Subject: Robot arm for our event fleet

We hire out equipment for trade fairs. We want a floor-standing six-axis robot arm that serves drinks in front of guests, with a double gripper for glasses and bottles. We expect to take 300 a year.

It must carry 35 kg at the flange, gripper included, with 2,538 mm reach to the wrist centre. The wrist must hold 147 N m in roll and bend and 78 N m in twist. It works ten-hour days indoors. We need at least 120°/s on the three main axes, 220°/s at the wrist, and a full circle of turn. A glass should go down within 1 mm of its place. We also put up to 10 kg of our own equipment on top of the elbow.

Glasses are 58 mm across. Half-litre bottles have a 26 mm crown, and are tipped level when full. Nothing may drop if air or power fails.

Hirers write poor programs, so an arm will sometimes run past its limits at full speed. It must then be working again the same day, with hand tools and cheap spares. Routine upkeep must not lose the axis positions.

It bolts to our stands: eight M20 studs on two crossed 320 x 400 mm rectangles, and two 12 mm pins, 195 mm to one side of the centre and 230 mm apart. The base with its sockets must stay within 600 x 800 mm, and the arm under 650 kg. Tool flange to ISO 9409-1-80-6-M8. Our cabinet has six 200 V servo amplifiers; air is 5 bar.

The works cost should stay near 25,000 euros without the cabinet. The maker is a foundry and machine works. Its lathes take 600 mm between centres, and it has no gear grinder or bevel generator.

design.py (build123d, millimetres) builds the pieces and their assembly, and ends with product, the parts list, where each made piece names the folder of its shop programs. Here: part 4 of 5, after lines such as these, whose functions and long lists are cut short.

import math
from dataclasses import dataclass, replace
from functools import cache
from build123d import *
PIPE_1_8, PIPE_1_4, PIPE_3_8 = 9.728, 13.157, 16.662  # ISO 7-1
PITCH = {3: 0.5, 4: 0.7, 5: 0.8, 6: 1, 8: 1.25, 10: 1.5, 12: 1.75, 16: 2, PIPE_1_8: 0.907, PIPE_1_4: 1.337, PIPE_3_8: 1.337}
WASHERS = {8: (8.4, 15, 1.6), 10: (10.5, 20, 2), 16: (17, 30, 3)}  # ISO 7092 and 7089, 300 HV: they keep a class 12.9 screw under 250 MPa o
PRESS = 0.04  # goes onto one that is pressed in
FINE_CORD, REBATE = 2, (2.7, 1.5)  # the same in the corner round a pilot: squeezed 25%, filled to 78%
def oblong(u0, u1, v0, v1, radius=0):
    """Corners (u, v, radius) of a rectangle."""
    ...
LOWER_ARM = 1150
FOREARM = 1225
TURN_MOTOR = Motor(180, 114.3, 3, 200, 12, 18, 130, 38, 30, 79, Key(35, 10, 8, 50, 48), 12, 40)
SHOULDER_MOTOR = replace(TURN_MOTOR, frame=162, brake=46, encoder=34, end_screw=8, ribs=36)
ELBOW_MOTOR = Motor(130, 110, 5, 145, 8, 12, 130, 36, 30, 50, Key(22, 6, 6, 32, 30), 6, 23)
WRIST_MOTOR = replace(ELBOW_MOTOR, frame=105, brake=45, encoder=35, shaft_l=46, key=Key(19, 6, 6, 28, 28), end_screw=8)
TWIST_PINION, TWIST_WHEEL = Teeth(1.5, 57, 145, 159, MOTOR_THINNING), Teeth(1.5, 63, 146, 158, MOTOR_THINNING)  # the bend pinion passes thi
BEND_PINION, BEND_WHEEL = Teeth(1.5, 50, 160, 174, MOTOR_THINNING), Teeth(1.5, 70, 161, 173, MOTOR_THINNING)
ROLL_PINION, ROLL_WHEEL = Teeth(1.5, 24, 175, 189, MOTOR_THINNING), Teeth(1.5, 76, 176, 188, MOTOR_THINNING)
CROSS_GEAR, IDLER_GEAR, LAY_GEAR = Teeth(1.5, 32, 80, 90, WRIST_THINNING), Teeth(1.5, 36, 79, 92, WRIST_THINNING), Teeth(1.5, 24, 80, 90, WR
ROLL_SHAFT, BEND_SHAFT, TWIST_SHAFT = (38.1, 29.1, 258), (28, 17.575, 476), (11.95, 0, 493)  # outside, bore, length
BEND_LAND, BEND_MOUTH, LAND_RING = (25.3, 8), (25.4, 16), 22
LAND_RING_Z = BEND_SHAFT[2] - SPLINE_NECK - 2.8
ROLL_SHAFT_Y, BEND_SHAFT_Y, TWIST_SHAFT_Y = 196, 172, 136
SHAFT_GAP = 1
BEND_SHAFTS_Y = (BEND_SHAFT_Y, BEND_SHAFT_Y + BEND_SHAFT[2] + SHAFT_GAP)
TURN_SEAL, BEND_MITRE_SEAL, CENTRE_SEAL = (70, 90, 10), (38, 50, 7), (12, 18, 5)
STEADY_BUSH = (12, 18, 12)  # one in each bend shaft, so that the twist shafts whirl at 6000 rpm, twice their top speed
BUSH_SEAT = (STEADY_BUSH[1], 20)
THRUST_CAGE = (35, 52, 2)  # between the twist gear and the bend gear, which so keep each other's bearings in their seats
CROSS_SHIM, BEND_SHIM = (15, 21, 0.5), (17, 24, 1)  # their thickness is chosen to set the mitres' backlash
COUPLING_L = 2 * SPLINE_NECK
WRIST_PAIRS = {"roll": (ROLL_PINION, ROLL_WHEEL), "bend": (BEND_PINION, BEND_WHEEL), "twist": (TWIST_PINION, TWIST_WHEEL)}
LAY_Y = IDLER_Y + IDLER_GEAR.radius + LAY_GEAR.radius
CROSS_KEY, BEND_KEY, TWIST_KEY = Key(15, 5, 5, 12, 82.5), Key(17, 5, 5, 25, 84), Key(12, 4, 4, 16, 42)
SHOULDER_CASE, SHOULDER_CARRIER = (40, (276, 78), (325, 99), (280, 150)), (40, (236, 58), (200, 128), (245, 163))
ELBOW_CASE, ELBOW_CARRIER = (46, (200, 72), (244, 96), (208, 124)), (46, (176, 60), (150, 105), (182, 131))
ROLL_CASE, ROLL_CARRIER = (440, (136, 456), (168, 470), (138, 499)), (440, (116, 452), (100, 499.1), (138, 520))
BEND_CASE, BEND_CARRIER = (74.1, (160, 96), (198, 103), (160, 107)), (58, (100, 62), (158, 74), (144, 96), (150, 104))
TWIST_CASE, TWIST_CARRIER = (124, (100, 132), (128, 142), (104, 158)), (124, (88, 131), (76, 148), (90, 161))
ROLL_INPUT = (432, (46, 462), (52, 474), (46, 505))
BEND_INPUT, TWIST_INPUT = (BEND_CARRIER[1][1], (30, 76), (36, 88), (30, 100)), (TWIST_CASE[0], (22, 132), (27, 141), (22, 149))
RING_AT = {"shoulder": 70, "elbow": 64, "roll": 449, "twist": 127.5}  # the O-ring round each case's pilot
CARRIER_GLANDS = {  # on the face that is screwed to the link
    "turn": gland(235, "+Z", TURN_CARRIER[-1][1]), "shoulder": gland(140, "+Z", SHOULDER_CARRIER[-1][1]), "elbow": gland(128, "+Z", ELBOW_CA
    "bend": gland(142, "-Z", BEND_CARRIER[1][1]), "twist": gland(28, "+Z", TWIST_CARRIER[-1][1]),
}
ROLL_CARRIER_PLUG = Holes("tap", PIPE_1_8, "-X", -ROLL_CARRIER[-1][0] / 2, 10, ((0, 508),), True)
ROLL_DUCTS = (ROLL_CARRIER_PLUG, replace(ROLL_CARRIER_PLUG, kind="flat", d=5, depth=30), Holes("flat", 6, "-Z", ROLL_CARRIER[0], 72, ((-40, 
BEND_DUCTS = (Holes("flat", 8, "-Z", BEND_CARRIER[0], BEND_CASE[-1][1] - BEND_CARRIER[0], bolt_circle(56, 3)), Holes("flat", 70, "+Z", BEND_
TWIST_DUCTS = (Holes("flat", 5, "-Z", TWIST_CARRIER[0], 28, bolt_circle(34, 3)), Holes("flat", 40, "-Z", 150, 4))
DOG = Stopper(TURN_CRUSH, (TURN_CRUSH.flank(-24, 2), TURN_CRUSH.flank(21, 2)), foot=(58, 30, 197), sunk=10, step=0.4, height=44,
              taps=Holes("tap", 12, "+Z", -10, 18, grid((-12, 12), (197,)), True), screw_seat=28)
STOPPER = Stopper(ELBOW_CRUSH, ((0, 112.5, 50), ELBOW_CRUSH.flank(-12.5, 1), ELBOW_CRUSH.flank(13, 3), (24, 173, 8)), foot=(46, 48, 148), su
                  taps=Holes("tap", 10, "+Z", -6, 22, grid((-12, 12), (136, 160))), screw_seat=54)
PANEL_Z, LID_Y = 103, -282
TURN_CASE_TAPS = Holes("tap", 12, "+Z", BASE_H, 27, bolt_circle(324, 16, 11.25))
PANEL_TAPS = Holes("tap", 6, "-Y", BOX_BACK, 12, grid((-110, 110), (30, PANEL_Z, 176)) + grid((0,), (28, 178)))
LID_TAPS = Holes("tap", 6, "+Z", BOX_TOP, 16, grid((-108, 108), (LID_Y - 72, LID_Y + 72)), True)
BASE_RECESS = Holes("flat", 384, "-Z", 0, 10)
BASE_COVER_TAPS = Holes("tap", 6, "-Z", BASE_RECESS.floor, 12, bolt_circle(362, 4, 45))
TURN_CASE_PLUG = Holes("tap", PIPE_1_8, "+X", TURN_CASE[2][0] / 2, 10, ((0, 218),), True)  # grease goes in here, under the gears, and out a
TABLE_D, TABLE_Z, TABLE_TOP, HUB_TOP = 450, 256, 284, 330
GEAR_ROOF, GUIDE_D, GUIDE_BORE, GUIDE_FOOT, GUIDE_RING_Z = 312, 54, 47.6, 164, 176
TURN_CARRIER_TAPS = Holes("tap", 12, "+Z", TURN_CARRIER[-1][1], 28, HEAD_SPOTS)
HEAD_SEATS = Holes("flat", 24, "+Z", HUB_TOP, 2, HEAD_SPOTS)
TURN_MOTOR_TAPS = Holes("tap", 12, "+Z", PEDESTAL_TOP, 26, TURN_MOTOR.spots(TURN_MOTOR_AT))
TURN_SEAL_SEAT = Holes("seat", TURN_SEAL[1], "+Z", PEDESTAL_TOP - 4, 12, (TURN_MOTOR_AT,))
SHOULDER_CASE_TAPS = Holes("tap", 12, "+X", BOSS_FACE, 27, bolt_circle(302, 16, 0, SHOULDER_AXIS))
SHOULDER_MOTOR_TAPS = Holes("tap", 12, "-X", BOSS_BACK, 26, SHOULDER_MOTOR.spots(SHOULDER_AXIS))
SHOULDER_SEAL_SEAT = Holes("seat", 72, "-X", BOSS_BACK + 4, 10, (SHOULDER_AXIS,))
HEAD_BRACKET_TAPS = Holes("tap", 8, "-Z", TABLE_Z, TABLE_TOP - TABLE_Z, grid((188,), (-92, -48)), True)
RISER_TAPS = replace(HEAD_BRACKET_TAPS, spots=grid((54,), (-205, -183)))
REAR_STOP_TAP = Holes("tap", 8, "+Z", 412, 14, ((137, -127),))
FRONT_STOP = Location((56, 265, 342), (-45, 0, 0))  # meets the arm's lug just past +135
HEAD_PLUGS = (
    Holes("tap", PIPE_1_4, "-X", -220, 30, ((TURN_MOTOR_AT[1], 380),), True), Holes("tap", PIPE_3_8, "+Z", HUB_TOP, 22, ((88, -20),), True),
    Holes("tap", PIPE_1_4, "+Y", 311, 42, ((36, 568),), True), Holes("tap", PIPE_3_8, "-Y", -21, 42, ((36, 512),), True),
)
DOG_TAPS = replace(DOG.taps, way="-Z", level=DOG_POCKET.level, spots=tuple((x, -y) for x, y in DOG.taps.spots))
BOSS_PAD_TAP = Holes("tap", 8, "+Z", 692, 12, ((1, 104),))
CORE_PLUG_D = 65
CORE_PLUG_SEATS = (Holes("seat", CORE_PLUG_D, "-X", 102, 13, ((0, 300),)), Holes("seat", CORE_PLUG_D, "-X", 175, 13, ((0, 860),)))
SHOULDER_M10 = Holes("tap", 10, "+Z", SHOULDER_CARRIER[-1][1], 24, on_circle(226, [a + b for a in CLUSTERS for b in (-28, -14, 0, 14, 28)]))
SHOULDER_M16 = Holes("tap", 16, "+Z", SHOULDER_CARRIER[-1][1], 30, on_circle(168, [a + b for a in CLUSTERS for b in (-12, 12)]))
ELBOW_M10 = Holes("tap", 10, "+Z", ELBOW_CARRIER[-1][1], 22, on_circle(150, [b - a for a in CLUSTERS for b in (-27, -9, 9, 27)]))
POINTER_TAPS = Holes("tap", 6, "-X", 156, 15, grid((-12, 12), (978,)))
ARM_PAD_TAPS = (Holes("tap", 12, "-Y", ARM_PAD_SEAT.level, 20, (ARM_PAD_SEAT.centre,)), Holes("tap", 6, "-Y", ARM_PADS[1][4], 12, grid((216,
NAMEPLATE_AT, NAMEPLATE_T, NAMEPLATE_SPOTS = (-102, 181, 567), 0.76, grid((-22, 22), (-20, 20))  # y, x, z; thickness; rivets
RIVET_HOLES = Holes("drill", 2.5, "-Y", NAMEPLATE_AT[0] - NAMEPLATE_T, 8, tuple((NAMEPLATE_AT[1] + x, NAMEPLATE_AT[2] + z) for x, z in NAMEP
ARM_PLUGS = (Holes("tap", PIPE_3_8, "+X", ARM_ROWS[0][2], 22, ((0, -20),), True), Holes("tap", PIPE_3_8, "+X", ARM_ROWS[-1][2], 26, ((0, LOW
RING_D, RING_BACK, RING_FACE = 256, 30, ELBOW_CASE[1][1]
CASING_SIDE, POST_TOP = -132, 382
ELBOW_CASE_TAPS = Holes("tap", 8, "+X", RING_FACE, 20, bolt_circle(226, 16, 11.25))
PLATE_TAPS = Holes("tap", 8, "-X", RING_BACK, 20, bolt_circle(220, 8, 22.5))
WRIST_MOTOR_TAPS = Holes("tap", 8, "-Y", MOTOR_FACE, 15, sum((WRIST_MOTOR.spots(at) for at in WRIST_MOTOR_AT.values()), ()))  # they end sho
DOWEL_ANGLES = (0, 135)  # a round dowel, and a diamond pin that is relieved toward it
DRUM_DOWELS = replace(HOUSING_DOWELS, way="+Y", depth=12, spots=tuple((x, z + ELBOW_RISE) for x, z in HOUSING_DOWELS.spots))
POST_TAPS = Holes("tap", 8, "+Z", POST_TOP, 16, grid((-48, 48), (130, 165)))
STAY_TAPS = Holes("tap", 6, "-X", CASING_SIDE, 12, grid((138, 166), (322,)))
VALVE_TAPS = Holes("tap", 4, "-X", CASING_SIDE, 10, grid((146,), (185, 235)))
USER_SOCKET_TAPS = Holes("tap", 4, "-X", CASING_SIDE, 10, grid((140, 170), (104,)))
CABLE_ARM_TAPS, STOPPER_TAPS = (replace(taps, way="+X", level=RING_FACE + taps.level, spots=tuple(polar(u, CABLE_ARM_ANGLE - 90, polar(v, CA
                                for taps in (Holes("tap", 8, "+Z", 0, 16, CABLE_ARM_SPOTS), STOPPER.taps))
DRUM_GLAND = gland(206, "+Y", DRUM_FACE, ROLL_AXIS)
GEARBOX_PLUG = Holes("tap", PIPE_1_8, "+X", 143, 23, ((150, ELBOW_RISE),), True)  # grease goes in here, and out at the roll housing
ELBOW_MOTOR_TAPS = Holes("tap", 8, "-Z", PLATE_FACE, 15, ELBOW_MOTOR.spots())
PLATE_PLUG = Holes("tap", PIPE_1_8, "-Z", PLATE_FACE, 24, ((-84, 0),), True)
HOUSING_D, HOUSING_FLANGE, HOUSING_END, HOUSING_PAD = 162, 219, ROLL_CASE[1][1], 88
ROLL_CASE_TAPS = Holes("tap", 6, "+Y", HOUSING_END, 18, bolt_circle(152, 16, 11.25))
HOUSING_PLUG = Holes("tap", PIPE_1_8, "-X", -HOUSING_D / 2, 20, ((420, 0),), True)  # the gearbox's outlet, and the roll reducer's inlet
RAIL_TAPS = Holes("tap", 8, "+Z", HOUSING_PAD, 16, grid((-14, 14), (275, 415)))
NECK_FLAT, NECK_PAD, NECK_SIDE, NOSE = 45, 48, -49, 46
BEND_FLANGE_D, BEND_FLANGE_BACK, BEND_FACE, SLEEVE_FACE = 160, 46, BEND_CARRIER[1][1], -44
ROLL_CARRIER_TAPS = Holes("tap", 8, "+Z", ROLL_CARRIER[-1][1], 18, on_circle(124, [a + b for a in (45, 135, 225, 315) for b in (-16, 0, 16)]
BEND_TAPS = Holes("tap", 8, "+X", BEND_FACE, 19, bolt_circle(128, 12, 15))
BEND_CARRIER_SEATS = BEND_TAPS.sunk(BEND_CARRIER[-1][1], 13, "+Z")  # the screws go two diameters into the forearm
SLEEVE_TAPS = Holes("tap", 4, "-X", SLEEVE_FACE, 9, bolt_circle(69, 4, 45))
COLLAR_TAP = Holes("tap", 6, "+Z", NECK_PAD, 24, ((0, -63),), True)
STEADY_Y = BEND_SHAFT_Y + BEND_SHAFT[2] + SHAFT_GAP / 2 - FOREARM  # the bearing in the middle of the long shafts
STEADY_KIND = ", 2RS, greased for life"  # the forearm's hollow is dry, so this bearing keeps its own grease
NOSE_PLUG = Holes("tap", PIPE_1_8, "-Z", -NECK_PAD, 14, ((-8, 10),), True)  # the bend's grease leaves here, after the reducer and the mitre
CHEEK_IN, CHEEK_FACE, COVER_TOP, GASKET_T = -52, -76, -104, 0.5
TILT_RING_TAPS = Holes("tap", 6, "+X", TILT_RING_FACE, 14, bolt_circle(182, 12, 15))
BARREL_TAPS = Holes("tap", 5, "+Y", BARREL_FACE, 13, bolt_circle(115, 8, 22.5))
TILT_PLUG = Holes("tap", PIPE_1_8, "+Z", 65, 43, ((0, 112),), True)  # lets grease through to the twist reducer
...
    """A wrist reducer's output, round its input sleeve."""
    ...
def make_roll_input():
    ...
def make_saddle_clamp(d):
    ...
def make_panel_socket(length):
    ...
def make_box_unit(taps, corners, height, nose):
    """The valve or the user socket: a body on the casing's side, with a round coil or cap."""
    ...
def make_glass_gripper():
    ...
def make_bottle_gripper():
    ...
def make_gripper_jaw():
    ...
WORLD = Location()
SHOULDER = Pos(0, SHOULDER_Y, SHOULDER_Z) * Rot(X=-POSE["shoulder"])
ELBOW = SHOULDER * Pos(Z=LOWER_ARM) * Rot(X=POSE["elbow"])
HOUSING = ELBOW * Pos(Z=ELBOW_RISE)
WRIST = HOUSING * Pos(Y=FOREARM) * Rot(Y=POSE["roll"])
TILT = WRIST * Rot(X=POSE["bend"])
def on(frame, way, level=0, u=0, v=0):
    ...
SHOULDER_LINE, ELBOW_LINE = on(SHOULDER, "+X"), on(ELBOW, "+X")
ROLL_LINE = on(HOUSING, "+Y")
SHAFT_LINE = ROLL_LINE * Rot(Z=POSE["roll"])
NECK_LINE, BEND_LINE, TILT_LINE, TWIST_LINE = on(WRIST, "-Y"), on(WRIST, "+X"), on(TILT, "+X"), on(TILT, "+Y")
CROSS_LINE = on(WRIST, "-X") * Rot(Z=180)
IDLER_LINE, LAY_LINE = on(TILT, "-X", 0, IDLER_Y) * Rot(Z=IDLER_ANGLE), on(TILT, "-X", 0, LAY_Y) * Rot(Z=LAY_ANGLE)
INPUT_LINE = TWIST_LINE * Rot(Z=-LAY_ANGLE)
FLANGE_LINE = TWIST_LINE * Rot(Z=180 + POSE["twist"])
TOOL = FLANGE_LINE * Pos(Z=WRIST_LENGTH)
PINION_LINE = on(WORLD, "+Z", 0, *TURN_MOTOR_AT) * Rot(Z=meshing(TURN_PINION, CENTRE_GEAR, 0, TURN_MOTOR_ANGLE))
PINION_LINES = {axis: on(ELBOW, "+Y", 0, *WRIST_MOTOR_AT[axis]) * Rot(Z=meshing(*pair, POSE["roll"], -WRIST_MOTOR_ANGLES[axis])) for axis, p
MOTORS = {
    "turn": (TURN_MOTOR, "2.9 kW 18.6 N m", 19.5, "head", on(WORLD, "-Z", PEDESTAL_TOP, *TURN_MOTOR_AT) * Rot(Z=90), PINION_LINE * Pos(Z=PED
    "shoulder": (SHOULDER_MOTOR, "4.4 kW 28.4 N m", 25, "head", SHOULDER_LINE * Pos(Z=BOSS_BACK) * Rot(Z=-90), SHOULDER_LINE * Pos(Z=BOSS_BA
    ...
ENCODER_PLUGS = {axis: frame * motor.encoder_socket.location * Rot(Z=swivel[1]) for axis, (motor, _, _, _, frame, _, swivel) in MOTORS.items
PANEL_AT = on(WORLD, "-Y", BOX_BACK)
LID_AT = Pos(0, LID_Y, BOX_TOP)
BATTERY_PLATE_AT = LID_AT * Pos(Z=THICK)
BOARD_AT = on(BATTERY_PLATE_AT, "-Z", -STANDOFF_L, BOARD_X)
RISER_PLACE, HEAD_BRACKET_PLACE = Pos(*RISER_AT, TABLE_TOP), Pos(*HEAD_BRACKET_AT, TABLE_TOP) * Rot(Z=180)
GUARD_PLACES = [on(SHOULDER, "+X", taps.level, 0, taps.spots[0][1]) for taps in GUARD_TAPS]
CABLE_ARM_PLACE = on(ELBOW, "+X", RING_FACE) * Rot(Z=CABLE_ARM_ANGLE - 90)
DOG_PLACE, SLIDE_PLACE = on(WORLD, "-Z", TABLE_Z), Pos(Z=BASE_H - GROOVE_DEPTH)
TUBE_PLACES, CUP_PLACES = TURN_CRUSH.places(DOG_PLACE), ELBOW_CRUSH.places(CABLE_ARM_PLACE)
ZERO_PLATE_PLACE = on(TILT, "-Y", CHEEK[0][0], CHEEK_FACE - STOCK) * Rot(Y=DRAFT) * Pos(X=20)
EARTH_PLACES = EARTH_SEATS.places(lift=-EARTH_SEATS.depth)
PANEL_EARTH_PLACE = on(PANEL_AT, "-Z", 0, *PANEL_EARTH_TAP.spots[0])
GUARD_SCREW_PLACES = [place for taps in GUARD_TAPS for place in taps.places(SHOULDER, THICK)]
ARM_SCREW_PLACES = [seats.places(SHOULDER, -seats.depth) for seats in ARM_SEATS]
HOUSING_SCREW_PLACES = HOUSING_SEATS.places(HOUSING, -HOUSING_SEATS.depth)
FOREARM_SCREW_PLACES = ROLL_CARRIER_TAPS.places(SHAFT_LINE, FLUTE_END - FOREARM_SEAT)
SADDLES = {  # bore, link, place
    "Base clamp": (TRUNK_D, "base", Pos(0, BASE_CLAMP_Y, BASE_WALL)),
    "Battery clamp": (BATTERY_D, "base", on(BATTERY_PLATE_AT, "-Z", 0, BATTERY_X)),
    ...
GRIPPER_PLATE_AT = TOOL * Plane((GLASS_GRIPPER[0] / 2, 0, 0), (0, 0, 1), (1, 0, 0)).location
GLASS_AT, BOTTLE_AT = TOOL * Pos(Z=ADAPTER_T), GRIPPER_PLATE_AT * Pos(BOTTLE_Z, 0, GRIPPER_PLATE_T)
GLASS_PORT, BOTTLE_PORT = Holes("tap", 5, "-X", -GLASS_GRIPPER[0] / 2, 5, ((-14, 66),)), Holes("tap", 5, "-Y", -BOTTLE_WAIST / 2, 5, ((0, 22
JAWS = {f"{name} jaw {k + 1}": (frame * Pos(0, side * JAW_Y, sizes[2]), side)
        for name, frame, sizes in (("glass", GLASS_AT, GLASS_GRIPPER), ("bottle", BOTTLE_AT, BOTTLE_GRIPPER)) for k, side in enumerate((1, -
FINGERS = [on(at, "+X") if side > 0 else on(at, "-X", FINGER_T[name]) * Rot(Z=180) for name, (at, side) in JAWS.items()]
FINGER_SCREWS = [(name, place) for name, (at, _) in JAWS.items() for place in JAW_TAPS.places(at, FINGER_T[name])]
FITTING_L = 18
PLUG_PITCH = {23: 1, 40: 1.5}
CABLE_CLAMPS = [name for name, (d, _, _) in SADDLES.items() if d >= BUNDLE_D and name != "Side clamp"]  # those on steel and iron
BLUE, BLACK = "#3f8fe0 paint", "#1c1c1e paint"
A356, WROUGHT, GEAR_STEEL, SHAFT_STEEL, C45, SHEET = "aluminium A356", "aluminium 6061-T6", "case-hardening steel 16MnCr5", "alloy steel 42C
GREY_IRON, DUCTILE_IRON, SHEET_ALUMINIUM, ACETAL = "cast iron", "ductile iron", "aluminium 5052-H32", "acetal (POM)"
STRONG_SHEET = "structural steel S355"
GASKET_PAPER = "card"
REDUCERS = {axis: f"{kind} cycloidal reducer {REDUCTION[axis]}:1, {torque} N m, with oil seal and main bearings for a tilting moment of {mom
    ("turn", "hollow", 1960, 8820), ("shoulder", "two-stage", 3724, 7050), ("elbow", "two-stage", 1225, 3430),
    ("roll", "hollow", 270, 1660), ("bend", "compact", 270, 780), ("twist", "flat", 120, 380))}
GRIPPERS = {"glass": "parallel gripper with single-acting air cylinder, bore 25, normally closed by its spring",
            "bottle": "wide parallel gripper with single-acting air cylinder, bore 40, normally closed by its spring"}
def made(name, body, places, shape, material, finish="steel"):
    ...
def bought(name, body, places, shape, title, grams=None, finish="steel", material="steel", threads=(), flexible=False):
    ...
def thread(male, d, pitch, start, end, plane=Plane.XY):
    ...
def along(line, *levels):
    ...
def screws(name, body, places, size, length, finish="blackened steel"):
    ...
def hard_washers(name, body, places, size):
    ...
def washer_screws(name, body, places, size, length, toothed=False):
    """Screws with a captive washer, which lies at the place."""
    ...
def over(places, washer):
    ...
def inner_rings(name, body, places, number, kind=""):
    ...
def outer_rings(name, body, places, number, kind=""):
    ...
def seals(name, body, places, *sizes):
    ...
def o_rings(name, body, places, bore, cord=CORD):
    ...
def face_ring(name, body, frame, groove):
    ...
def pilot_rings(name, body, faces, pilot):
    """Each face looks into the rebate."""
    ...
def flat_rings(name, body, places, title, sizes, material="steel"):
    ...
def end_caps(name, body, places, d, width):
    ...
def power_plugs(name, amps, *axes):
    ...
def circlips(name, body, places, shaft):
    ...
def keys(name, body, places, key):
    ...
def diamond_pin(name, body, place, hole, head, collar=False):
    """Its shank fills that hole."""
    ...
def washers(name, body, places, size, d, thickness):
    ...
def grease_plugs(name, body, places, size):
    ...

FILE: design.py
def motor_part(part, *axes):
    """One of the four parts of like motors."""
    motor, rating, kilograms, link = MOTORS[axes[0]][:4]
    shape, share, threads = {"frame": (make_motor_frame, 0.57, [thread(True, motor.plug, PLUG_PITCH[motor.plug], 0, 10, motor.power_socket)]), "rotor": (make_motor_rotor, 0.22, motor.end_hole.threads()),
                             "brake": (make_motor_brake, 0.18, []), "encoder": (make_motor_encoder, 0.03, [thread(True, 17, 1, 0, 8, motor.encoder_socket)])}[part]
    turns = part == "rotor"
    return bought(f"{axes[0].capitalize() if len(axes) == 1 else 'Wrist'} motor {part}", [f"{axis} rotor" for axis in axes] if turns else link, [MOTORS[axis][5 if turns else 4] for axis in axes],
                  shape(motor), f"AC servo motor 200 V {rating}, wound for 4000 rpm top speed, 250% peak torque, with oil seal, 24 V brake and absolute encoder", round(1000 * kilograms * share), "steel" if turns else BLACK, threads=threads)


def saddle(name):
    d, link, place = SADDLES[name]
    return bought(name, link, place, make_saddle_clamp(d), f"saddle cable clamp {d} mm, rubber-lined steel", None, "zinc steel")


def saddle_screws(name, size, length, *clamps):
    spots = [(SADDLES[clamp][1], SADDLES[clamp][2] * Pos(*spot, 2)) for clamp in clamps for spot in saddle_spots(SADDLES[clamp][0], (0, 0))]
    return screws(name, *zip(*spots), size, length, "zinc steel")


if __name__ == "__main__":
    wrist_rotors = [f"{axis} rotor" for axis in WRIST_PAIRS]
    links = [motor[3] for motor in MOTORS.values()]
    assembly = Compound(children=[
        *made("Base", "base", WORLD, make_base(), GREY_IRON, BLUE),  # Base
        *made("Base cover", "base", Pos(Z=BASE_RECESS.floor - BASE_COVER.thickness), make_base_cover(), SHEET, BLUE),  # Base cover
        *screws("Base cover screw", "base", BASE_COVER_TAPS.places(lift=BASE_COVER.thickness), 6, 12, "zinc steel"),  # Base cover screw
        *made("Stop slide", "stop slide", SLIDE_PLACE, make_stop_slide(), C45, "blackened steel"),  # Stop slide
        *bought("Turn reducer case", "base", WORLD, make_turn_case(), REDUCERS["turn"], 15100, BLUE, threads=TURN_CASE_PLUG.threads()),  # Turn reducer case
        *bought("Turn reducer carrier", "head", WORLD, make_turn_carrier(), REDUCERS["turn"], 29700, threads=TURN_CARRIER_TAPS.threads()),  # Turn reducer carrier
        *bought("Turn centre gear", "centre gear", WORLD, make_centre_gear(), REDUCERS["turn"], 7000),  # Turn centre gear
        *screws("Turn case screw", "base", TURN_CASE_TAPS.places(lift=16), 12, 40, BLUE),  # Turn case screw
        *face_ring("Turn carrier O-ring", "head", WORLD, CARRIER_GLANDS["turn"]),  # Turn carrier O-ring
        *o_rings("Guide tube O-ring", "head", Pos(Z=GUIDE_RING_Z), 53),  # Guide tube O-ring
        *made("Turning head", "head", WORLD, make_turning_head(), DUCTILE_IRON, BLUE),  # Turning head
        *made("Turn dog", "head", DOG_PLACE, make_turn_dog(), C45, "blackened steel"),  # Turn dog
        *made("Crush tube", "head", TUBE_PLACES, make_crush_tube(), SHEET, "blackened steel"),  # Crush tube
        *screws("Dog screw", "head", DOG_TAPS.places(lift=DOG.sunk + DOG.screw_seat), 12, 55),  # Dog screw
        *screws("Boss pad screw", "head", BOSS_PAD_TAP.places(), 8, 10, "zinc steel"),  # Boss pad screw
        *made("Guide tube", "head", WORLD, make_guide_tube(), C45),  # Guide tube
        *bought("Grommet", "head", [on(WORLD, "-Z", GUIDE_FOOT), Pos(Z=HUB_TOP + 1)], make_grommet(), "push-in rubber grommet for a 48 mm bore", None, "black rubber", "rubber NBR"),  # Grommet
        *screws("Head screw", "head", HEAD_SEATS.places(lift=-HEAD_SEATS.depth), 12, 90, BLUE),  # Head screw
        *seals("Turn seal", "head", on(PINION_LINE, "-Z", TURN_SEAL_SEAT.floor + TURN_SEAL[2]), *TURN_SEAL),  # Turn seal
        *motor_part("frame", "turn"),  # Turn motor frame
        *motor_part("rotor", "turn"),  # Turn motor rotor
        *motor_part("brake", "turn"),  # Turn motor brake
        *motor_part("encoder", "turn"),  # Turn motor encoder
        *keys("Large motor key", ["turn rotor", "shoulder rotor"], [MOTORS["turn"][5], MOTORS["shoulder"][5]], TURN_MOTOR.key),  # Large motor key
        *made("Turn pinion", "turn rotor", PINION_LINE, make_turn_pinion(), GEAR_STEEL),  # Turn pinion
        *washers("Turn pinion washer", "turn rotor", on(PINION_LINE, "-Z", 350), 12, 42, 4),  # Turn pinion washer
        *screws("Turn pinion screw", "turn rotor", on(PINION_LINE, "-Z", 346), 12, 25),  # Turn pinion screw
        *screws("Turn motor screw", "head", TURN_MOTOR_TAPS.places(lift=TURN_MOTOR.flange), 12, 40),  # Turn motor screw
        *bought("Shoulder reducer case", "head", SHOULDER_LINE, make_reducer_case(SHOULDER_CASE, SHOULDER_CARRIER, SHOULDER_CASE_TAPS, RING_AT["shoulder"]), REDUCERS["shoulder"], 17000, BLUE),  # Shoulder reducer case
        *bought("Shoulder reducer carrier", "arm", SHOULDER_LINE, make_round(piloted(SHOULDER_CARRIER, -1), (40, (54, 90), (30, 163)), (SHOULDER_M10, SHOULDER_M16, CARRIER_GLANDS["shoulder"])),
                REDUCERS["shoulder"], 27300, threads=SHOULDER_M10.threads() + SHOULDER_M16.threads()),  # Shoulder reducer carrier
        *bought("Shoulder input gear", "shoulder rotor", SHOULDER_LINE, make_round((-7, (50, 80), (28, 150)), (-7, (35, 71), (9, 150)), key=SHOULDER_MOTOR.key, edge=1), REDUCERS["shoulder"], 1000),  # Shoulder input gear
        *o_rings("Shoulder O-ring", "head", along(SHOULDER_LINE, RING_AT["shoulder"]), 271),  # Shoulder O-ring
        *face_ring("Shoulder carrier O-ring", "arm", SHOULDER_LINE, CARRIER_GLANDS["shoulder"]),  # Shoulder carrier O-ring
        *screws("Shoulder case screw", "head", SHOULDER_CASE_TAPS.places(lift=21), 12, 45),  # Shoulder case screw
        *seals("Shoulder seal", "head", along(SHOULDER_LINE, SHOULDER_SEAL_SEAT.floor - 8), 50, 72, 8),  # Shoulder seal
        *motor_part("frame", "shoulder"),  # Shoulder motor frame
        *motor_part("rotor", "shoulder"),  # Shoulder motor rotor
        *motor_part("brake", "shoulder"),  # Shoulder motor brake
        *motor_part("encoder", "shoulder"),  # Shoulder motor encoder
        *flat_rings("Shoulder sealing ring", "shoulder rotor", along(SHOULDER_LINE, 150), "flat sealing ring DIN 7603", (8, 12, 1), "copper"),  # Shoulder sealing ring
        *screws("Shoulder gear screw", "shoulder rotor", along(SHOULDER_LINE, 151), 8, 100),  # Shoulder gear screw
        *screws("Shoulder motor screw", "head", SHOULDER_MOTOR_TAPS.places(lift=SHOULDER_MOTOR.flange), 12, 40),  # Shoulder motor screw
        *bought("Buffer", "head", [*REAR_STOP_TAP.places(), FRONT_STOP], make_round((-12, (8, 0), (34, 13)), edge=1), "rubber buffer 34 x 13 on an M8 steel stud", 30, "black rubber",
                threads=[thread(True, 8, PITCH[8], 0, -12)]),  # Buffer
        *made("Lower arm", "arm", SHOULDER, make_lower_arm(), A356, BLUE),  # Lower arm
        *hard_washers("Arm washer", "arm", ARM_SCREW_PLACES[1], 16),  # Arm washer
        *washer_screws("Shoulder small screw", "arm", ARM_SCREW_PLACES[0], 10, 50),  # Shoulder small screw
        *screws("Shoulder large screw", "arm", over(ARM_SCREW_PLACES[1], WASHERS[16]), 16, 50, BLUE),  # Shoulder large screw
        *washer_screws("Elbow carrier screw", "arm", ARM_SCREW_PLACES[2], 10, 60),  # Elbow carrier screw
        *end_caps("Core plug", "arm", [seat.places(SHOULDER, -seat.depth)[0] for seat in CORE_PLUG_SEATS], CORE_PLUG_D, 10),  # Core plug
        *made("Nameplate", "arm", on(SHOULDER, "-Y", *NAMEPLATE_AT), make_nameplate(), SHEET_ALUMINIUM, "aluminium"),  # Nameplate
        *bought("Nameplate rivet", "arm", RIVET_HOLES.places(SHOULDER), make_drive_rivet(), "round head grooved drive pin ISO 8746, 2.5 x 6", None, "zinc steel"),  # Nameplate rivet

        *made("Zero pointer", "arm", on(SHOULDER, "-X", POINTER_TAPS.level, 0, POINTER_Z) * Rot(Z=90), make_zero_pointer(), SHEET, BLUE),  # Zero pointer
        *screws("Pointer screw", "arm", POINTER_TAPS.places(SHOULDER, THIN), 6, 16, "zinc steel"),  # Pointer screw
        *screws("Arm pad screw", "arm", ARM_PAD_TAPS[0].places(SHOULDER), 12, 16, "zinc steel"),  # Arm pad screw
        *made("Elbow casing", "casing", ELBOW, make_elbow_casing(), A356, BLUE),  # Elbow casing
        *bought("Elbow reducer case", "casing", ELBOW_LINE, make_reducer_case(ELBOW_CASE, ELBOW_CARRIER, ELBOW_CASE_TAPS, RING_AT["elbow"]), REDUCERS["elbow"], 7000, BLUE),  # Elbow reducer case
        *bought("Elbow reducer carrier", "arm", on(SHOULDER, "+X", 0, 0, LOWER_ARM), make_round(piloted(ELBOW_CARRIER, -1), (46, (46, 76), (24, 131)), (ELBOW_M10, CARRIER_GLANDS["elbow"])),
                REDUCERS["elbow"], 10400, threads=ELBOW_M10.threads()),  # Elbow reducer carrier
        *bought("Elbow input gear", "elbow rotor", ELBOW_LINE, make_round((17, (42, 70), (22, 122)), (17, (22, 64), (6.6, 122)), key=ELBOW_MOTOR.key, edge=1), REDUCERS["elbow"], 550),  # Elbow input gear
        *o_rings("Elbow O-ring", "casing", along(ELBOW_LINE, RING_AT["elbow"]), 195),  # Elbow O-ring
        *face_ring("Elbow carrier O-ring", "arm", ELBOW_LINE, CARRIER_GLANDS["elbow"]),  # Elbow carrier O-ring
        *pilot_rings("Motor plate O-ring", "casing", along(ELBOW_LINE, RING_BACK), ELBOW_CASE[1][0]),  # Motor plate O-ring
        *screws("Elbow case screw", "casing", ELBOW_CASE_TAPS.places(ELBOW, 24), 8, 40, BLUE),  # Elbow case screw
        *made("Elbow stopper", "casing", CABLE_ARM_PLACE, make_elbow_stopper(), C45, "blackened steel"),  # Elbow stopper
        *made("Crush cup", "casing", CUP_PLACES, make_crush_cup(), SHEET, "blackened steel"),  # Crush cup
        *screws("Stopper screw", "casing", STOPPER_TAPS.places(ELBOW, STOPPER.sunk + STOPPER.screw_seat), 10, 80),  # Stopper screw
        *made("Motor plate", "casing", ELBOW_LINE, make_motor_plate(), C45, BLUE),  # Motor plate
        *screws("Motor plate screw", "casing", PLATE_TAPS.places(ELBOW, 10), 8, 25, BLUE),  # Motor plate screw
        *seals("Elbow seal", "casing", along(ELBOW_LINE, 18.5), 42, 60, 12.5),  # Elbow seal
        *motor_part("frame", "elbow"),  # Elbow motor frame
        *motor_part("rotor", "elbow"),  # Elbow motor rotor
        *motor_part("brake", "elbow"),  # Elbow motor brake
        *motor_part("encoder", "elbow"),  # Elbow motor encoder
        *keys("Elbow motor key", "elbow rotor", MOTORS["elbow"][5], ELBOW_MOTOR.key),  # Elbow motor key
        *flat_rings("Elbow sealing ring", "elbow rotor", along(ELBOW_LINE, 122), "flat sealing ring DIN 7603", (6, 10, 1), "copper"),  # Elbow sealing ring
        *screws("Elbow gear screw", "elbow rotor", along(ELBOW_LINE, 123), 6, 75),  # Elbow gear screw
        *screws("Elbow motor screw", "casing", ELBOW_MOTOR_TAPS.places(ELBOW_LINE, ELBOW_MOTOR.flange), 8, 25),  # Elbow motor screw
        *motor_part("frame", *WRIST_PAIRS),  # Wrist motor frame
        *motor_part("rotor", *WRIST_PAIRS),  # Wrist motor rotor
        *motor_part("brake", *WRIST_PAIRS),  # Wrist motor brake
        *motor_part("encoder", *WRIST_PAIRS),  # Wrist motor encoder
        *keys("Wrist motor key", wrist_rotors, [MOTORS[axis][5] for axis in WRIST_PAIRS], WRIST_MOTOR.key),  # Wrist motor key
        *made("Roll pinion", "roll rotor", PINION_LINES["roll"], make_roll_pinion(), GEAR_STEEL),  # Roll pinion
        *made("Bend pinion", "bend rotor", PINION_LINES["bend"], make_bend_pinion(), GEAR_STEEL),  # Bend pinion
        *made("Twist pinion", "twist rotor", PINION_LINES["twist"], make_twist_pinion(), GEAR_STEEL),  # Twist pinion
        *washers("Pinion washer", wrist_rotors, [PINION_LINES[axis] * Pos(Z=pair[0].end) for axis, pair in WRIST_PAIRS.items()], 8, 24, 3),  # Pinion washer
        *screws("Roll pinion screw", "roll rotor", along(PINION_LINES["roll"], ROLL_PINION.end + 3), 8, 55),  # Roll pinion screw
        *screws("Bend pinion screw", "bend rotor", along(PINION_LINES["bend"], BEND_PINION.end + 3), 8, 40),  # Bend pinion screw
        *screws("Twist pinion screw", "twist rotor", along(PINION_LINES["twist"], TWIST_PINION.end + 3), 8, 25),  # Twist pinion screw
        *pilot_rings("Wrist motor O-ring", "casing", [MOTORS[axis][4] for axis in WRIST_PAIRS], WRIST_MOTOR.pilot),  # Wrist motor O-ring
        *screws("Wrist motor screw", "casing", WRIST_MOTOR_TAPS.places(ELBOW, WRIST_MOTOR.flange), 8, 25),  # Wrist motor screw
        *made("Twist gear", "twist shaft", SHAFT_LINE, make_twist_gear(), GEAR_STEEL),  # Twist gear
        *inner_rings("Twist gear inner ring", "twist shaft", along(SHAFT_LINE, 131), 6004),  # Twist gear inner ring
        *outer_rings("Twist gear outer ring", "casing", along(SHAFT_LINE, 131), 6004),  # Twist gear outer ring
        *made("Bend gear", "bend shaft", SHAFT_LINE, make_bend_gear(), GEAR_STEEL),  # Bend gear
        *inner_rings("Bend gear inner ring", "bend shaft", along(SHAFT_LINE, 176, 183), 6806),  # Bend gear inner ring
        *outer_rings("Bend gear outer ring", "roll shaft", along(SHAFT_LINE, 176, 183), 6806),  # Bend gear outer ring
        *circlips("Bend gear circlip", "bend shaft", along(SHAFT_LINE, 190), 30),  # Bend gear circlip
        *flat_rings("Thrust cage", "bend shaft", along(SHAFT_LINE, THRUST_Y), "needle roller thrust cage AXK", THRUST_CAGE),  # Thrust cage
        *made("Roll gear", "roll shaft", SHAFT_LINE, make_roll_gear(), GEAR_STEEL),  # Roll gear
        *inner_rings("Roll gear inner ring", "roll shaft", along(SHAFT_LINE, 192, 199), 6810),  # Roll gear inner ring
        *outer_rings("Roll gear outer ring", "casing", along(SHAFT_LINE, 192, 199), 6810),  # Roll gear outer ring
        *circlips("Roll gear circlip", "roll shaft", along(SHAFT_LINE, 206), 50),  # Roll gear circlip
        *made("Roll housing", "casing", HOUSING, make_roll_housing(), A356, BLUE),  # Roll housing
        *face_ring("Roll housing O-ring", "casing", ELBOW, DRUM_GLAND),  # Roll housing O-ring
        *bought("Roll housing dowel", "casing", DRUM_DOWELS.places(ELBOW, -DRUM_DOWELS.depth)[0], make_round((0, (8, 20)), edge=0.5), "ISO2338 8x20"),  # Roll housing dowel
        *diamond_pin("Roll housing diamond dowel", "casing", DRUM_DOWELS.places(ELBOW)[1] * Rot(Z=90 - sum(DOWEL_ANGLES) / 2), DRUM_DOWELS, 8),  # Roll housing diamond dowel
        *washer_screws("Roll housing screw", "casing", HOUSING_SCREW_PLACES, 8, 30),  # Roll housing screw
        *made("Roll shaft", "roll shaft", along(SHAFT_LINE, ROLL_SHAFT_Y), make_roll_shaft(), SHAFT_STEEL),  # Roll shaft
        *made("Bend shaft", "bend shaft", along(SHAFT_LINE, *BEND_SHAFTS_Y), make_bend_shaft(), SHAFT_STEEL),  # Bend shaft
        *o_rings("Bend shaft O-ring", "bend shaft", along(SHAFT_LINE * Pos(Z=LAND_RING_Z), *BEND_SHAFTS_Y), LAND_RING, FINE_CORD),  # Bend shaft O-ring
        *bought("Steady bush", "bend shaft", along(SHAFT_LINE * Pos(Z=BUSH_SEAT[1] - STEADY_BUSH[2]), *BEND_SHAFTS_Y), make_round((0, (STEADY_BUSH[1] + PRESS, STEADY_BUSH[2])), (0, STEADY_BUSH[::2]), edge=0.4),
                "sintered bronze bush {} x {} x {}".format(*STEADY_BUSH), 11, "bronze", "sintered bronze"),  # Steady bush
        *seals("Centre shaft seal", "bend shaft", on(SHAFT_LINE, "-Z", BEND_SHAFT_Y + CENTRE_SEAL[2]), *CENTRE_SEAL),  # Centre shaft seal
        *made("Twist shaft", "twist shaft", along(SHAFT_LINE, TWIST_SHAFT_Y, TWIST_SHAFT_Y + TWIST_SHAFT[2] + SHAFT_GAP), make_twist_shaft(), SHAFT_STEEL),  # Twist shaft
        *made("Bend coupling", "bend shaft", along(SHAFT_LINE, FOREARM + STEADY_Y - COUPLING_L / 2), make_bend_coupling(), SHAFT_STEEL),  # Bend coupling
        *made("Twist coupling", "twist shaft", along(SHAFT_LINE, *[TWIST_SHAFT_Y + k * (TWIST_SHAFT[2] + SHAFT_GAP) - (SHAFT_GAP + COUPLING_L) / 2 for k in (1, 2)]), make_twist_coupling(), SHAFT_STEEL),  # Twist coupling
        *inner_rings("Steady inner ring", "bend shaft", along(SHAFT_LINE, FOREARM + STEADY_Y - 3.5), 6806, STEADY_KIND),  # Steady inner ring
        *outer_rings("Steady outer ring", "forearm", along(SHAFT_LINE, FOREARM + STEADY_Y - 3.5), 6806, STEADY_KIND),  # Steady outer ring
        *bought("Roll reducer case", "casing", ROLL_LINE, make_reducer_case(ROLL_CASE, ROLL_CARRIER, ROLL_CASE_TAPS, RING_AT["roll"]), REDUCERS["roll"], 3400, BLUE),  # Roll reducer case
        *bought("Roll reducer carrier", "forearm", SHAFT_LINE, make_carrier(ROLL_CARRIER, ROLL_INPUT, 40, (ROLL_CARRIER_TAPS, *ROLL_DUCTS)), REDUCERS["roll"], 4600,
                threads=ROLL_CARRIER_TAPS.threads() + ROLL_CARRIER_PLUG.threads()),  # Roll reducer carrier
        *bought("Roll reducer input", "roll shaft", SHAFT_LINE, make_roll_input(), REDUCERS["roll"], 500),  # Roll reducer input
        *o_rings("Roll O-ring", "casing", along(ROLL_LINE, RING_AT["roll"]), 131),  # Roll O-ring
        *seals("Roll seal", "forearm", on(SHAFT_LINE, "-Z", ROLL_CARRIER[-1][1]), BEND_SHAFT[0], 40, 7),  # Roll seal
        *screws("Roll case screw", "casing", ROLL_CASE_TAPS.places(HOUSING, 14), 6, 30, BLUE),  # Roll case screw
        *made("Forearm", "forearm", WRIST, make_forearm(), A356, BLUE),  # Forearm
        *washer_screws("Forearm screw", "forearm", FOREARM_SCREW_PLACES, 8, 80),  # Forearm screw
        *made("Bend driving mitre", "bend shaft", NECK_LINE, make_bend_driving_mitre(), GEAR_STEEL),  # Bend driving mitre
        *inner_rings("Bend mitre inner ring", "bend shaft", along(NECK_LINE, 42, 77), 6808),  # Bend mitre inner ring
        *outer_rings("Bend mitre outer ring", "forearm", along(NECK_LINE, 42, 77), 6808),  # Bend mitre outer ring
        *made("Bend collar", "forearm", NECK_LINE, make_bend_collar(), C45),  # Bend collar
        *bought("Bend collar screw", "forearm", COLLAR_TAP.places(WRIST, -3.5), make_set_screw(6, 20), "ISO4026 M6x20"),  # Bend collar screw
        *circlips("Bend mitre circlip", "bend shaft", along(NECK_LINE, 84), 40),  # Bend mitre circlip
        *seals("Bend mitre seal", "forearm", on(NECK_LINE, "-Z", 100), *BEND_MITRE_SEAL),  # Bend mitre seal
        *made("Twist driving mitre", "twist shaft", NECK_LINE, make_twist_driving_mitre(), GEAR_STEEL),  # Twist driving mitre
        *inner_rings("Twist mitre inner ring", "twist shaft", along(NECK_LINE, 28, 57), 6902),  # Twist mitre inner ring
        *outer_rings("Twist mitre outer ring", "bend shaft", along(NECK_LINE, 28, 57), 6902),  # Twist mitre outer ring
        *made("Twist collar", "bend shaft", NECK_LINE, make_twist_collar(), C45),  # Twist collar
        *bought("Twist collar screw", "bend shaft", SPACER_TAP.places(NECK_LINE, -1), make_set_screw(4, 6), "ISO4026 M4x6"),  # Twist collar screw
        *circlips("Twist mitre circlip", "twist shaft", along(NECK_LINE, 64), 15),  # Twist mitre circlip
        *seals("Twist mitre seal", "bend shaft", on(NECK_LINE, "-Z", 76), 15, 26, 7),  # Twist mitre seal
        *end_caps("End cap", "forearm", on(WRIST, "-Y", NOSE), 75, 7),  # End cap
        *made("Bend driven mitre", "bend input", BEND_LINE, make_bend_driven_mitre(), GEAR_STEEL),  # Bend driven mitre
        *flat_rings("Bend shim", "bend input", along(BEND_LINE, BEND_FACE - BEND_SHIM[2]), "shim ring DIN 988", BEND_SHIM),  # Bend shim
        *keys("Bend key", "bend input", BEND_LINE, BEND_KEY),  # Bend key
        *washers("Bend input washer", "bend input", along(BEND_LINE, BEND_INPUT[-1][1]), 6, 24, 2),  # Bend input washer
        *screws("Bend input screw", "bend input", along(BEND_LINE, BEND_INPUT[-1][1] + 2), 6, 12),  # Bend input screw
        *made("Tilting housing", "wrist", TILT, make_tilting_housing(), A356, BLUE),  # Tilting housing
        *made("Zero plate", "wrist", ZERO_PLATE_PLACE, make_zero_plate(), SHEET_ALUMINIUM, "aluminium"),  # Zero plate
        *bought("Bend reducer case", "wrist", TILT_LINE, make_bend_case(), REDUCERS["bend"], 1900, BLUE),  # Bend reducer case
        *bought("Bend reducer carrier", "forearm", BEND_LINE, make_carrier(BEND_CARRIER, BEND_INPUT, 30, (BEND_CARRIER_SEATS, BEND_TAPS.clear(BEND_FACE, 32, "-Z"), CARRIER_GLANDS["bend"], *BEND_DUCTS), 1),
                REDUCERS["bend"], 4100, BLUE),  # Bend reducer carrier
        *face_ring("Bend carrier O-ring", "forearm", BEND_LINE, CARRIER_GLANDS["bend"]),  # Bend carrier O-ring
        *bought("Bend reducer input", "bend input", BEND_LINE, make_round(BEND_INPUT, (BEND_INPUT[0], (BEND_KEY.shaft, BEND_INPUT[-1][1])), key=BEND_KEY), REDUCERS["bend"], 170),  # Bend reducer input
        *screws("Bend carrier screw", "forearm", BEND_TAPS.places(WRIST, BEND_CARRIER_SEATS.floor - BEND_FACE), 8, 45),  # Bend carrier screw
        *made("Bend cover", "wrist", TILT_LINE, make_bend_cover(), WROUGHT, BLUE),  # Bend cover
        *pilot_rings("Bend cover O-ring", "wrist", along(TILT_LINE, BEND_CASE[2][1]), BEND_CASE[-1][0]),  # Bend cover O-ring
        *screws("Bend cover screw", "wrist", TILT_RING_TAPS.places(TILT, 13), 6, 25, BLUE),  # Bend cover screw
        *made("Cross sleeve", "forearm", CROSS_LINE, make_cross_sleeve(), C45),  # Cross sleeve
        *pilot_rings("Cross sleeve O-ring", "forearm", along(BEND_LINE, SLEEVE_FACE), 50),  # Cross sleeve O-ring
        *screws("Cross sleeve screw", "forearm", SLEEVE_TAPS.places(WRIST, SLEEVE_HOLES.depth), 4, 12),  # Cross sleeve screw
        *seals("Cheek seal", "wrist", along(CROSS_LINE, 54.5), 60, 80, 8),  # Cheek seal
        *inner_rings("Cheek inner ring", "forearm", along(CROSS_LINE, 63), 6912),  # Cheek inner ring
        *outer_rings("Cheek outer ring", "wrist", along(CROSS_LINE, 63), 6912),  # Cheek outer ring
        *made("Lay sleeve", "wrist", LAY_LINE, make_lay_sleeve(), C45),  # Lay sleeve
        *made("Cross mitre", ["cross shaft", "lay shaft"], [CROSS_LINE, LAY_LINE], make_cross_mitre(), GEAR_STEEL),  # Cross mitre
        *inner_rings("Cross inner ring", "cross shaft", along(CROSS_LINE, 39, 68), 6902),  # Cross inner ring
        *outer_rings("Cross outer ring", "forearm", along(CROSS_LINE, 39, 68), 6902),  # Cross outer ring
        *inner_rings("Lay inner ring", "lay shaft", along(LAY_LINE, 39, 68), 6902),  # Lay inner ring
        *outer_rings("Lay outer ring", "wrist", along(LAY_LINE, 39, 68), 6902),  # Lay outer ring
        *flat_rings("Cross shim", ["cross shaft", "lay shaft"], [on(line, "-Z", 39) for line in (CROSS_LINE, LAY_LINE)], "shim ring DIN 988", CROSS_SHIM),  # Cross shim
        *made("Bearing spacer", ["cross shaft", "lay shaft"], [CROSS_LINE, LAY_LINE], make_bearing_spacer(), C45),  # Bearing spacer
        *keys("Cross key", ["cross shaft", "lay shaft"], [CROSS_LINE, LAY_LINE], CROSS_KEY),  # Cross key
        *made("Cross gear", "cross shaft", CROSS_LINE, make_cross_gear(), GEAR_STEEL),  # Cross gear
        *made("Lay gear", "lay shaft", LAY_LINE, make_lay_gear(), GEAR_STEEL),  # Lay gear
        *bought("Gear nut", ["cross shaft", "lay shaft"], along(CROSS_LINE, CROSS_GEAR.end) + along(LAY_LINE, LAY_GEAR.end), make_nut(12, 18, 6), "ISO4035 M12x1"),  # Gear nut
        *made("Idler pin", "wrist", IDLER_LINE, make_idler_pin(), SHAFT_STEEL),  # Idler pin
        *made("Idler gear", "idler", IDLER_LINE, make_idler_gear(), GEAR_STEEL),  # Idler gear
        *inner_rings("Idler inner ring", "wrist", along(IDLER_LINE, 79, 85), 6900),  # Idler inner ring
        *outer_rings("Idler outer ring", "idler", along(IDLER_LINE, 79, 85), 6900),  # Idler outer ring
        *circlips("Idler circlip", "wrist", along(IDLER_LINE, 91), 10),  # Idler circlip
        *made("Cover gasket", "wrist", along(TILT_LINE, CHEEK_FACE - GASKET_T), make_cover_gasket(), GASKET_PAPER, "dark grey"),  # Cover gasket
        *made("Gear cover", "wrist", TILT, make_gear_cover(), A356, BLUE),  # Gear cover
        *screws("Gear cover screw", "wrist", COVER_SEATS.places(TILT, -COVER_SEATS.depth), 5, 25, BLUE),  # Gear cover screw
        *made("Twist driven mitre", "twist input", along(INPUT_LINE, LAY_Y), make_twist_driven_mitre(), GEAR_STEEL),  # Twist driven mitre
        *keys("Twist key", "twist input", along(INPUT_LINE, LAY_Y), TWIST_KEY),  # Twist key
        *washers("Twist input washer", "twist input", along(INPUT_LINE, TWIST_INPUT[-1][1]), 5, 18, 2),  # Twist input washer
        *screws("Twist input screw", "twist input", along(INPUT_LINE, TWIST_INPUT[-1][1] + 2), 5, 10),  # Twist input screw
        *bought("Twist reducer case", "wrist", TWIST_LINE, make_reducer_case(TWIST_CASE, TWIST_CARRIER, BARREL_TAPS, RING_AT["twist"]), REDUCERS["twist"], 1200, BLUE),  # Twist reducer case
        *bought("Twist reducer carrier", "flange", FLANGE_LINE, make_carrier(TWIST_CARRIER, TWIST_INPUT, 22, (TWIST_CARRIER_TAPS, CARRIER_DOWEL, CARRIER_GLANDS["twist"], *TWIST_DUCTS)), REDUCERS["twist"], 1300,
                threads=TWIST_CARRIER_TAPS.threads()),  # Twist reducer carrier
        *face_ring("Twist carrier O-ring", "flange", FLANGE_LINE, CARRIER_GLANDS["twist"]),  # Twist carrier O-ring
        *bought("Twist reducer input", "twist input", INPUT_LINE, make_round(TWIST_INPUT, (TWIST_INPUT[0], (TWIST_KEY.shaft, TWIST_INPUT[-1][1])), key=TWIST_KEY), REDUCERS["twist"], 70),  # Twist reducer input
        *o_rings("Twist O-ring", "wrist", along(TWIST_LINE, RING_AT["twist"]), 95),  # Twist O-ring
        *made("Twist cover", "wrist", TWIST_LINE, make_twist_cover(), WROUGHT, BLUE),  # Twist cover
        *screws("Twist cover screw", "wrist", BARREL_TAPS.places(TILT, 20), 5, 30, BLUE),  # Twist cover screw
        *made("Tool flange", "flange", FLANGE_LINE, make_tool_flange(), C45, "blackened steel"),  # Tool flange
        *diamond_pin("Carrier dowel", "flange", CARRIER_DOWEL.places(FLANGE_LINE), CARRIER_DOWEL, 8),  # Carrier dowel
        *screws("Tool flange screw", "flange", FLANGE_SEATS.places(FLANGE_LINE, -FLANGE_SEATS.depth), 8, 16),  # Tool flange screw
        *grease_plugs("Small grease plug", ["casing", "casing", "casing", "base"],
                      PLATE_PLUG.places(ELBOW_LINE) + GEARBOX_PLUG.places(ELBOW, -1.5) + HOUSING_PLUG.places(HOUSING, -1.5) + TURN_CASE_PLUG.places(lift=-0.5), PIPE_1_8),  # Small grease plug
        *grease_plugs("Wrist grease plug", "wrist", BEND_COVER_PLUG.places(TILT_LINE) + COVER_PLUG.places(TILT) + TILT_PLUG.places(TILT, -TILT_PLUG_WELL.depth - 1), PIPE_1_8),  # Wrist grease plug
        *grease_plugs("Wrist outlet plug", ["forearm", "forearm", "flange"],
                      ROLL_CARRIER_PLUG.places(SHAFT_LINE, -0.5) + NOSE_PLUG.places(WRIST) + FLANGE_PLUG.places(FLANGE_LINE), PIPE_1_8),  # Wrist outlet plug
        *grease_plugs("Grease inlet plug", "head", HEAD_PLUGS[0].places() + HEAD_PLUGS[2].places(lift=-5), PIPE_1_4),  # Grease inlet plug
        *grease_plugs("Grease outlet plug", ["head", "head", "arm", "arm"],
                      HEAD_PLUGS[1].places() + HEAD_PLUGS[3].places(lift=-5) + [plug.places(SHOULDER, -1)[0] for plug in ARM_PLUGS], PIPE_3_8),  # Grease outlet plug
        *made("Gripper adapter", "flange", TOOL, make_gripper_adapter(), WROUGHT, "aluminium"),  # Gripper adapter
        *diamond_pin("Flange dowel", "flange", FLANGE_DOWEL.places(FLANGE_LINE), replace(FLANGE_DOWEL, depth=10), 10, collar=True),  # Flange dowel
        *screws("Adapter screw", "flange", FLANGE_TAPS.places(FLANGE_LINE, ADAPTER_T), 8, 25, "zinc steel"),  # Adapter screw
        *bought("Glass gripper", "flange", GLASS_AT, make_glass_gripper(), GRIPPERS["glass"], 650, "aluminium", "aluminium",
                GLASS_FOOT_TAPS.threads() + GLASS_SIDE_TAPS.threads() + GLASS_PORT.threads()),  # Glass gripper
        *screws("Glass gripper screw", "flange", GLASS_FOOT_TAPS.places(GLASS_AT, 10), 5, 20),  # Glass gripper screw
        *made("Gripper plate", "flange", GRIPPER_PLATE_AT, make_gripper_plate(), WROUGHT, "aluminium"),  # Gripper plate
        *screws("Gripper plate screw", "flange", GLASS_SIDE_TAPS.places(GLASS_AT, GRIPPER_PLATE_T), 5, 20),  # Gripper plate screw
        *bought("Bottle gripper", "flange", BOTTLE_AT, make_bottle_gripper(), GRIPPERS["bottle"], 750, "#5c5c58 paint", "aluminium",
                BOTTLE_FOOT_TAPS.threads() + BOTTLE_PORT.threads()),  # Bottle gripper
        *screws("Bottle gripper screw", "flange", BOTTLE_FOOT_TAPS.places(BOTTLE_AT, GRIPPER_PLATE_T), 5, 20),  # Bottle gripper screw
        *bought("Glass jaw", list(JAWS)[:2], [at for at, _ in JAWS.values()][:2], make_gripper_jaw(), GRIPPERS["glass"], 45, threads=JAW_TAPS.threads()),  # Glass jaw
        *bought("Bottle jaw", list(JAWS)[2:], [at for at, _ in JAWS.values()][2:], make_gripper_jaw(), GRIPPERS["bottle"], 45, threads=JAW_TAPS.threads()),  # Bottle jaw

        *made("Glass finger", list(JAWS)[:2], FINGERS[:2], make_glass_finger(), WROUGHT, "aluminium"),  # Glass finger
        *made("Bottle finger", list(JAWS)[2:], FINGERS[2:], make_bottle_finger(), ACETAL, "#e6dcb4 plastic"),  # Bottle finger
        *screws("Glass finger screw", *zip(*FINGER_SCREWS[:4]), 4, 25),  # Glass finger screw
        *screws("Bottle finger screw", *zip(*FINGER_SCREWS[4:]), 4, 30),  # Bottle finger screw
        *bought("Hose fitting", "flange", GLASS_PORT.places(GLASS_AT) + BOTTLE_PORT.places(BOTTLE_AT), make_round((-4, (5, 0), (11, FITTING_L)), (-4, (2.5, 4), (6, FITTING_L))), "push-in fitting M5, 6 mm tube",
                5, "nickel", "brass", [thread(True, 5, PITCH[5], 0, -4)]),  # Hose fitting
        *made("Riser bracket", "head", RISER_PLACE, make_riser_bracket(), SHEET, BLACK),  # Riser bracket
        *made("Head bracket", "head", HEAD_BRACKET_PLACE, make_head_bracket(), SHEET, BLACK),  # Head bracket
        *screws("Head bracket screw", "head", [on(WORLD, "+Z", TABLE_TOP + THICK, *spot) for spot in HEAD_BRACKET_TAPS.spots + RISER_TAPS.spots], 8, 20, "zinc steel"),  # Head bracket screw
        *made("Cable guard", "arm", GUARD_PLACES, make_cable_guard(), SHEET, BLACK),  # Cable guard
        *washer_screws("Guard screw", "arm", GUARD_SCREW_PLACES, 8, 20, toothed=True),  # Guard screw
        *made("Elbow bracket", "casing", CABLE_ARM_PLACE, make_elbow_bracket(), STRONG_SHEET, BLACK),  # Elbow bracket
        *screws("Elbow bracket screw", "casing", CABLE_ARM_TAPS.places(ELBOW, HEAVY), 8, 20),  # Elbow bracket screw
        *made("Top plate", "casing", on(ELBOW, "+Z", POST_TOP), make_top_plate(), SHEET, BLUE),  # Top plate
        *screws("Top plate screw", "casing", POST_TAPS.places(ELBOW, THICK), 8, 20, BLUE),  # Top plate screw
        *made("Cable stay", "casing", on(ELBOW, "+X", CASING_SIDE - THICK), make_cable_stay(), STRONG_SHEET, BLACK),  # Cable stay
        *screws("Stay screw", "casing", STAY_TAPS.places(ELBOW, THICK), 6, 16),  # Stay screw
        *made("Equipment rail", "casing", on(HOUSING, "+Z", HOUSING_PAD), make_equipment_rail(), SHEET, BLUE),  # Equipment rail
        *screws("Rail screw", "casing", RAIL_TAPS.places(HOUSING, THICK), 8, 20, BLUE),  # Rail screw
        *screws("Rail end screw", "casing", RAIL.holes[1].places(on(HOUSING, "+Z", HOUSING_PAD)), 6, 8, BLUE),  # Rail end screw
        *saddle("Base clamp"),  # Base clamp
        *saddle("Battery clamp"),  # Battery clamp
        *saddle("Pedestal clamp"),  # Pedestal clamp
        *saddle("Riser clamp"),  # Riser clamp
        *saddle("Head clamp"),  # Head clamp
        *saddle("Lower clamp"),  # Lower clamp
        *saddle("Upper clamp"),  # Upper clamp
        *saddle("Elbow clamp"),  # Elbow clamp
        *saddle("Side clamp"),  # Side clamp
        *saddle("Top clamp"),  # Top clamp
        *saddle("Stay clamp"),  # Stay clamp
        *saddle("Hose clamp"),  # Hose clamp
        *saddle_screws("Cable clamp screw", 6, 8, *CABLE_CLAMPS),  # Cable clamp screw
        *saddle_screws("Side clamp screw", 6, 12, "Side clamp"),  # Side clamp screw
        *saddle_screws("Small clamp screw", 4, 8, "Hose clamp", "Pedestal clamp"),  # Small clamp screw
        *saddle_screws("Battery clamp screw", 4, 6, "Battery clamp"),  # Battery clamp screw
        *power_plugs("Large power plug", 70, "turn", "shoulder"),  # Large power plug
        *power_plugs("Power plug", 28, "elbow", *WRIST_PAIRS),  # Power plug
        *bought("Encoder plug", links, ENCODER_PLUGS.values(), make_angle_plug(17), "angled signal plug M17, 8 pins", 60, "#3a3a3c paint", "zinc", [thread(False, 17, 1, 0, 8)]),  # Encoder plug
        *bought("Gripper valve", "casing", ELBOW, make_box_unit(VALVE_TAPS, oblong(118, 174, 176, 244, 4), 32, (34, 22)),
                "twin 3/2 solenoid valve 24 V 2 W, vented at rest, with a pressure switch on its inlet, push-in ports, silenced exhaust", 320, BLACK, "aluminium"),  # Gripper valve
        *bought("User socket", "casing", ELBOW, make_box_unit(USER_SOCKET_TAPS, oblong(132, 178, 86, 122, 4), 32, (20, 16)), "24-pin socket in a surface housing, capped", 150, BLUE, "aluminium"),  # User socket
        *screws("Side unit screw", "casing", VALVE_TAPS.places(ELBOW, 32) + USER_SOCKET_TAPS.places(ELBOW, 32), 4, 40, "zinc steel"),  # Side unit screw
        *made("Connector panel", "base", PANEL_AT, make_connector_panel(), SHEET, BLUE),  # Connector panel
        *bought("Power socket", "base", PANEL_AT * Pos(SOCKET_X[0], PANEL_Z, THIN), make_panel_socket(SOCKET_L[0]),
                "heavy-duty bulkhead socket, size 24 B, earthed frame with six crimp modules: two of 2 x 70 A, two of 4 x 40 A, two of 6 x 16 A", 330, "grey paint", "aluminium"),  # Power socket
        *bought("Panel socket", "base", [PANEL_AT * Pos(x, PANEL_Z, THIN) for x in SOCKET_X[1:]], make_panel_socket(SOCKET_L[1]),
                "heavy-duty bulkhead socket, size 16 B, coded crimp insert of 72 x 10 A", 220, "grey paint", "aluminium"),  # Panel socket
        *washer_screws("Panel earth screw", "base", [PANEL_EARTH_PLACE], 5, 8, toothed=True),  # Panel earth screw
        *screws("Socket screw", "base", SOCKET_TAPS.places(PANEL_AT, 4), 4, 8, "zinc steel"),  # Socket screw
        *bought("Air inlet", "base", PANEL_AT * Pos(AIR_X, PANEL_Z, THIN), make_round((-20, (22, 0), (28, 12)), (-20, (8, 0), (PIPE_3_8, 12))), "bulkhead fitting Rc 3/8 to 8 mm tube", 60, "nickel", "brass",
                [thread(False, PIPE_3_8, PITCH[PIPE_3_8], 12, 0), thread(True, 22, 1.5, 0, -20)]),  # Air inlet
        *bought("Air inlet nut", "base", on(PANEL_AT, "-Z", 0, AIR_X, PANEL_Z), make_nut(22, 27, 5), "lock nut M22 x 1.5", 10, "nickel", "brass", [thread(False, 22, 1.5, 0, 5)]),  # Air inlet nut
        *screws("Panel screw", "base", PANEL_TAPS.places(lift=THIN), 6, 12, "zinc steel"),  # Panel screw
        *washer_screws("Earth screw", "base", EARTH_PLACES, 6, 12, toothed=True),  # Earth screw
        *made("Box lid", "base", LID_AT, make_box_lid(), SHEET, BLUE),  # Box lid
        *screws("Lid screw", "base", LID_TAPS.places(lift=THICK), 6, 16, "zinc steel"),  # Lid screw
        *made("Battery plate", "base", BATTERY_PLATE_AT, make_battery_plate(), SHEET, BLUE),  # Battery plate
        *screws("Battery plate screw", "base", BATTERY_PLATE_TAPS.places(LID_AT, THIN), 4, 10, "zinc steel"),  # Battery plate screw
        *bought("Standoff", "base", [on(BATTERY_PLATE_AT, "-Z", 0, *spot) for spot in STANDOFF_TAPS.spots], make_standoff(), "male-female hexagon standoff M3 x 8", 2, "brass", "brass",
                [thread(True, 3, PITCH[3], 0, -3), thread(False, 3, PITCH[3], STANDOFF_L, 2)]),  # Standoff
        *made("Battery board", "base", BOARD_AT, make_battery_board(), "FR4", "green"),  # Battery board
        *screws("Board screw", "base", [BOARD_AT * Pos(*spot, BOARD_T) for spot in BOARD_SPOTS], 3, 6, "zinc steel"),  # Board screw
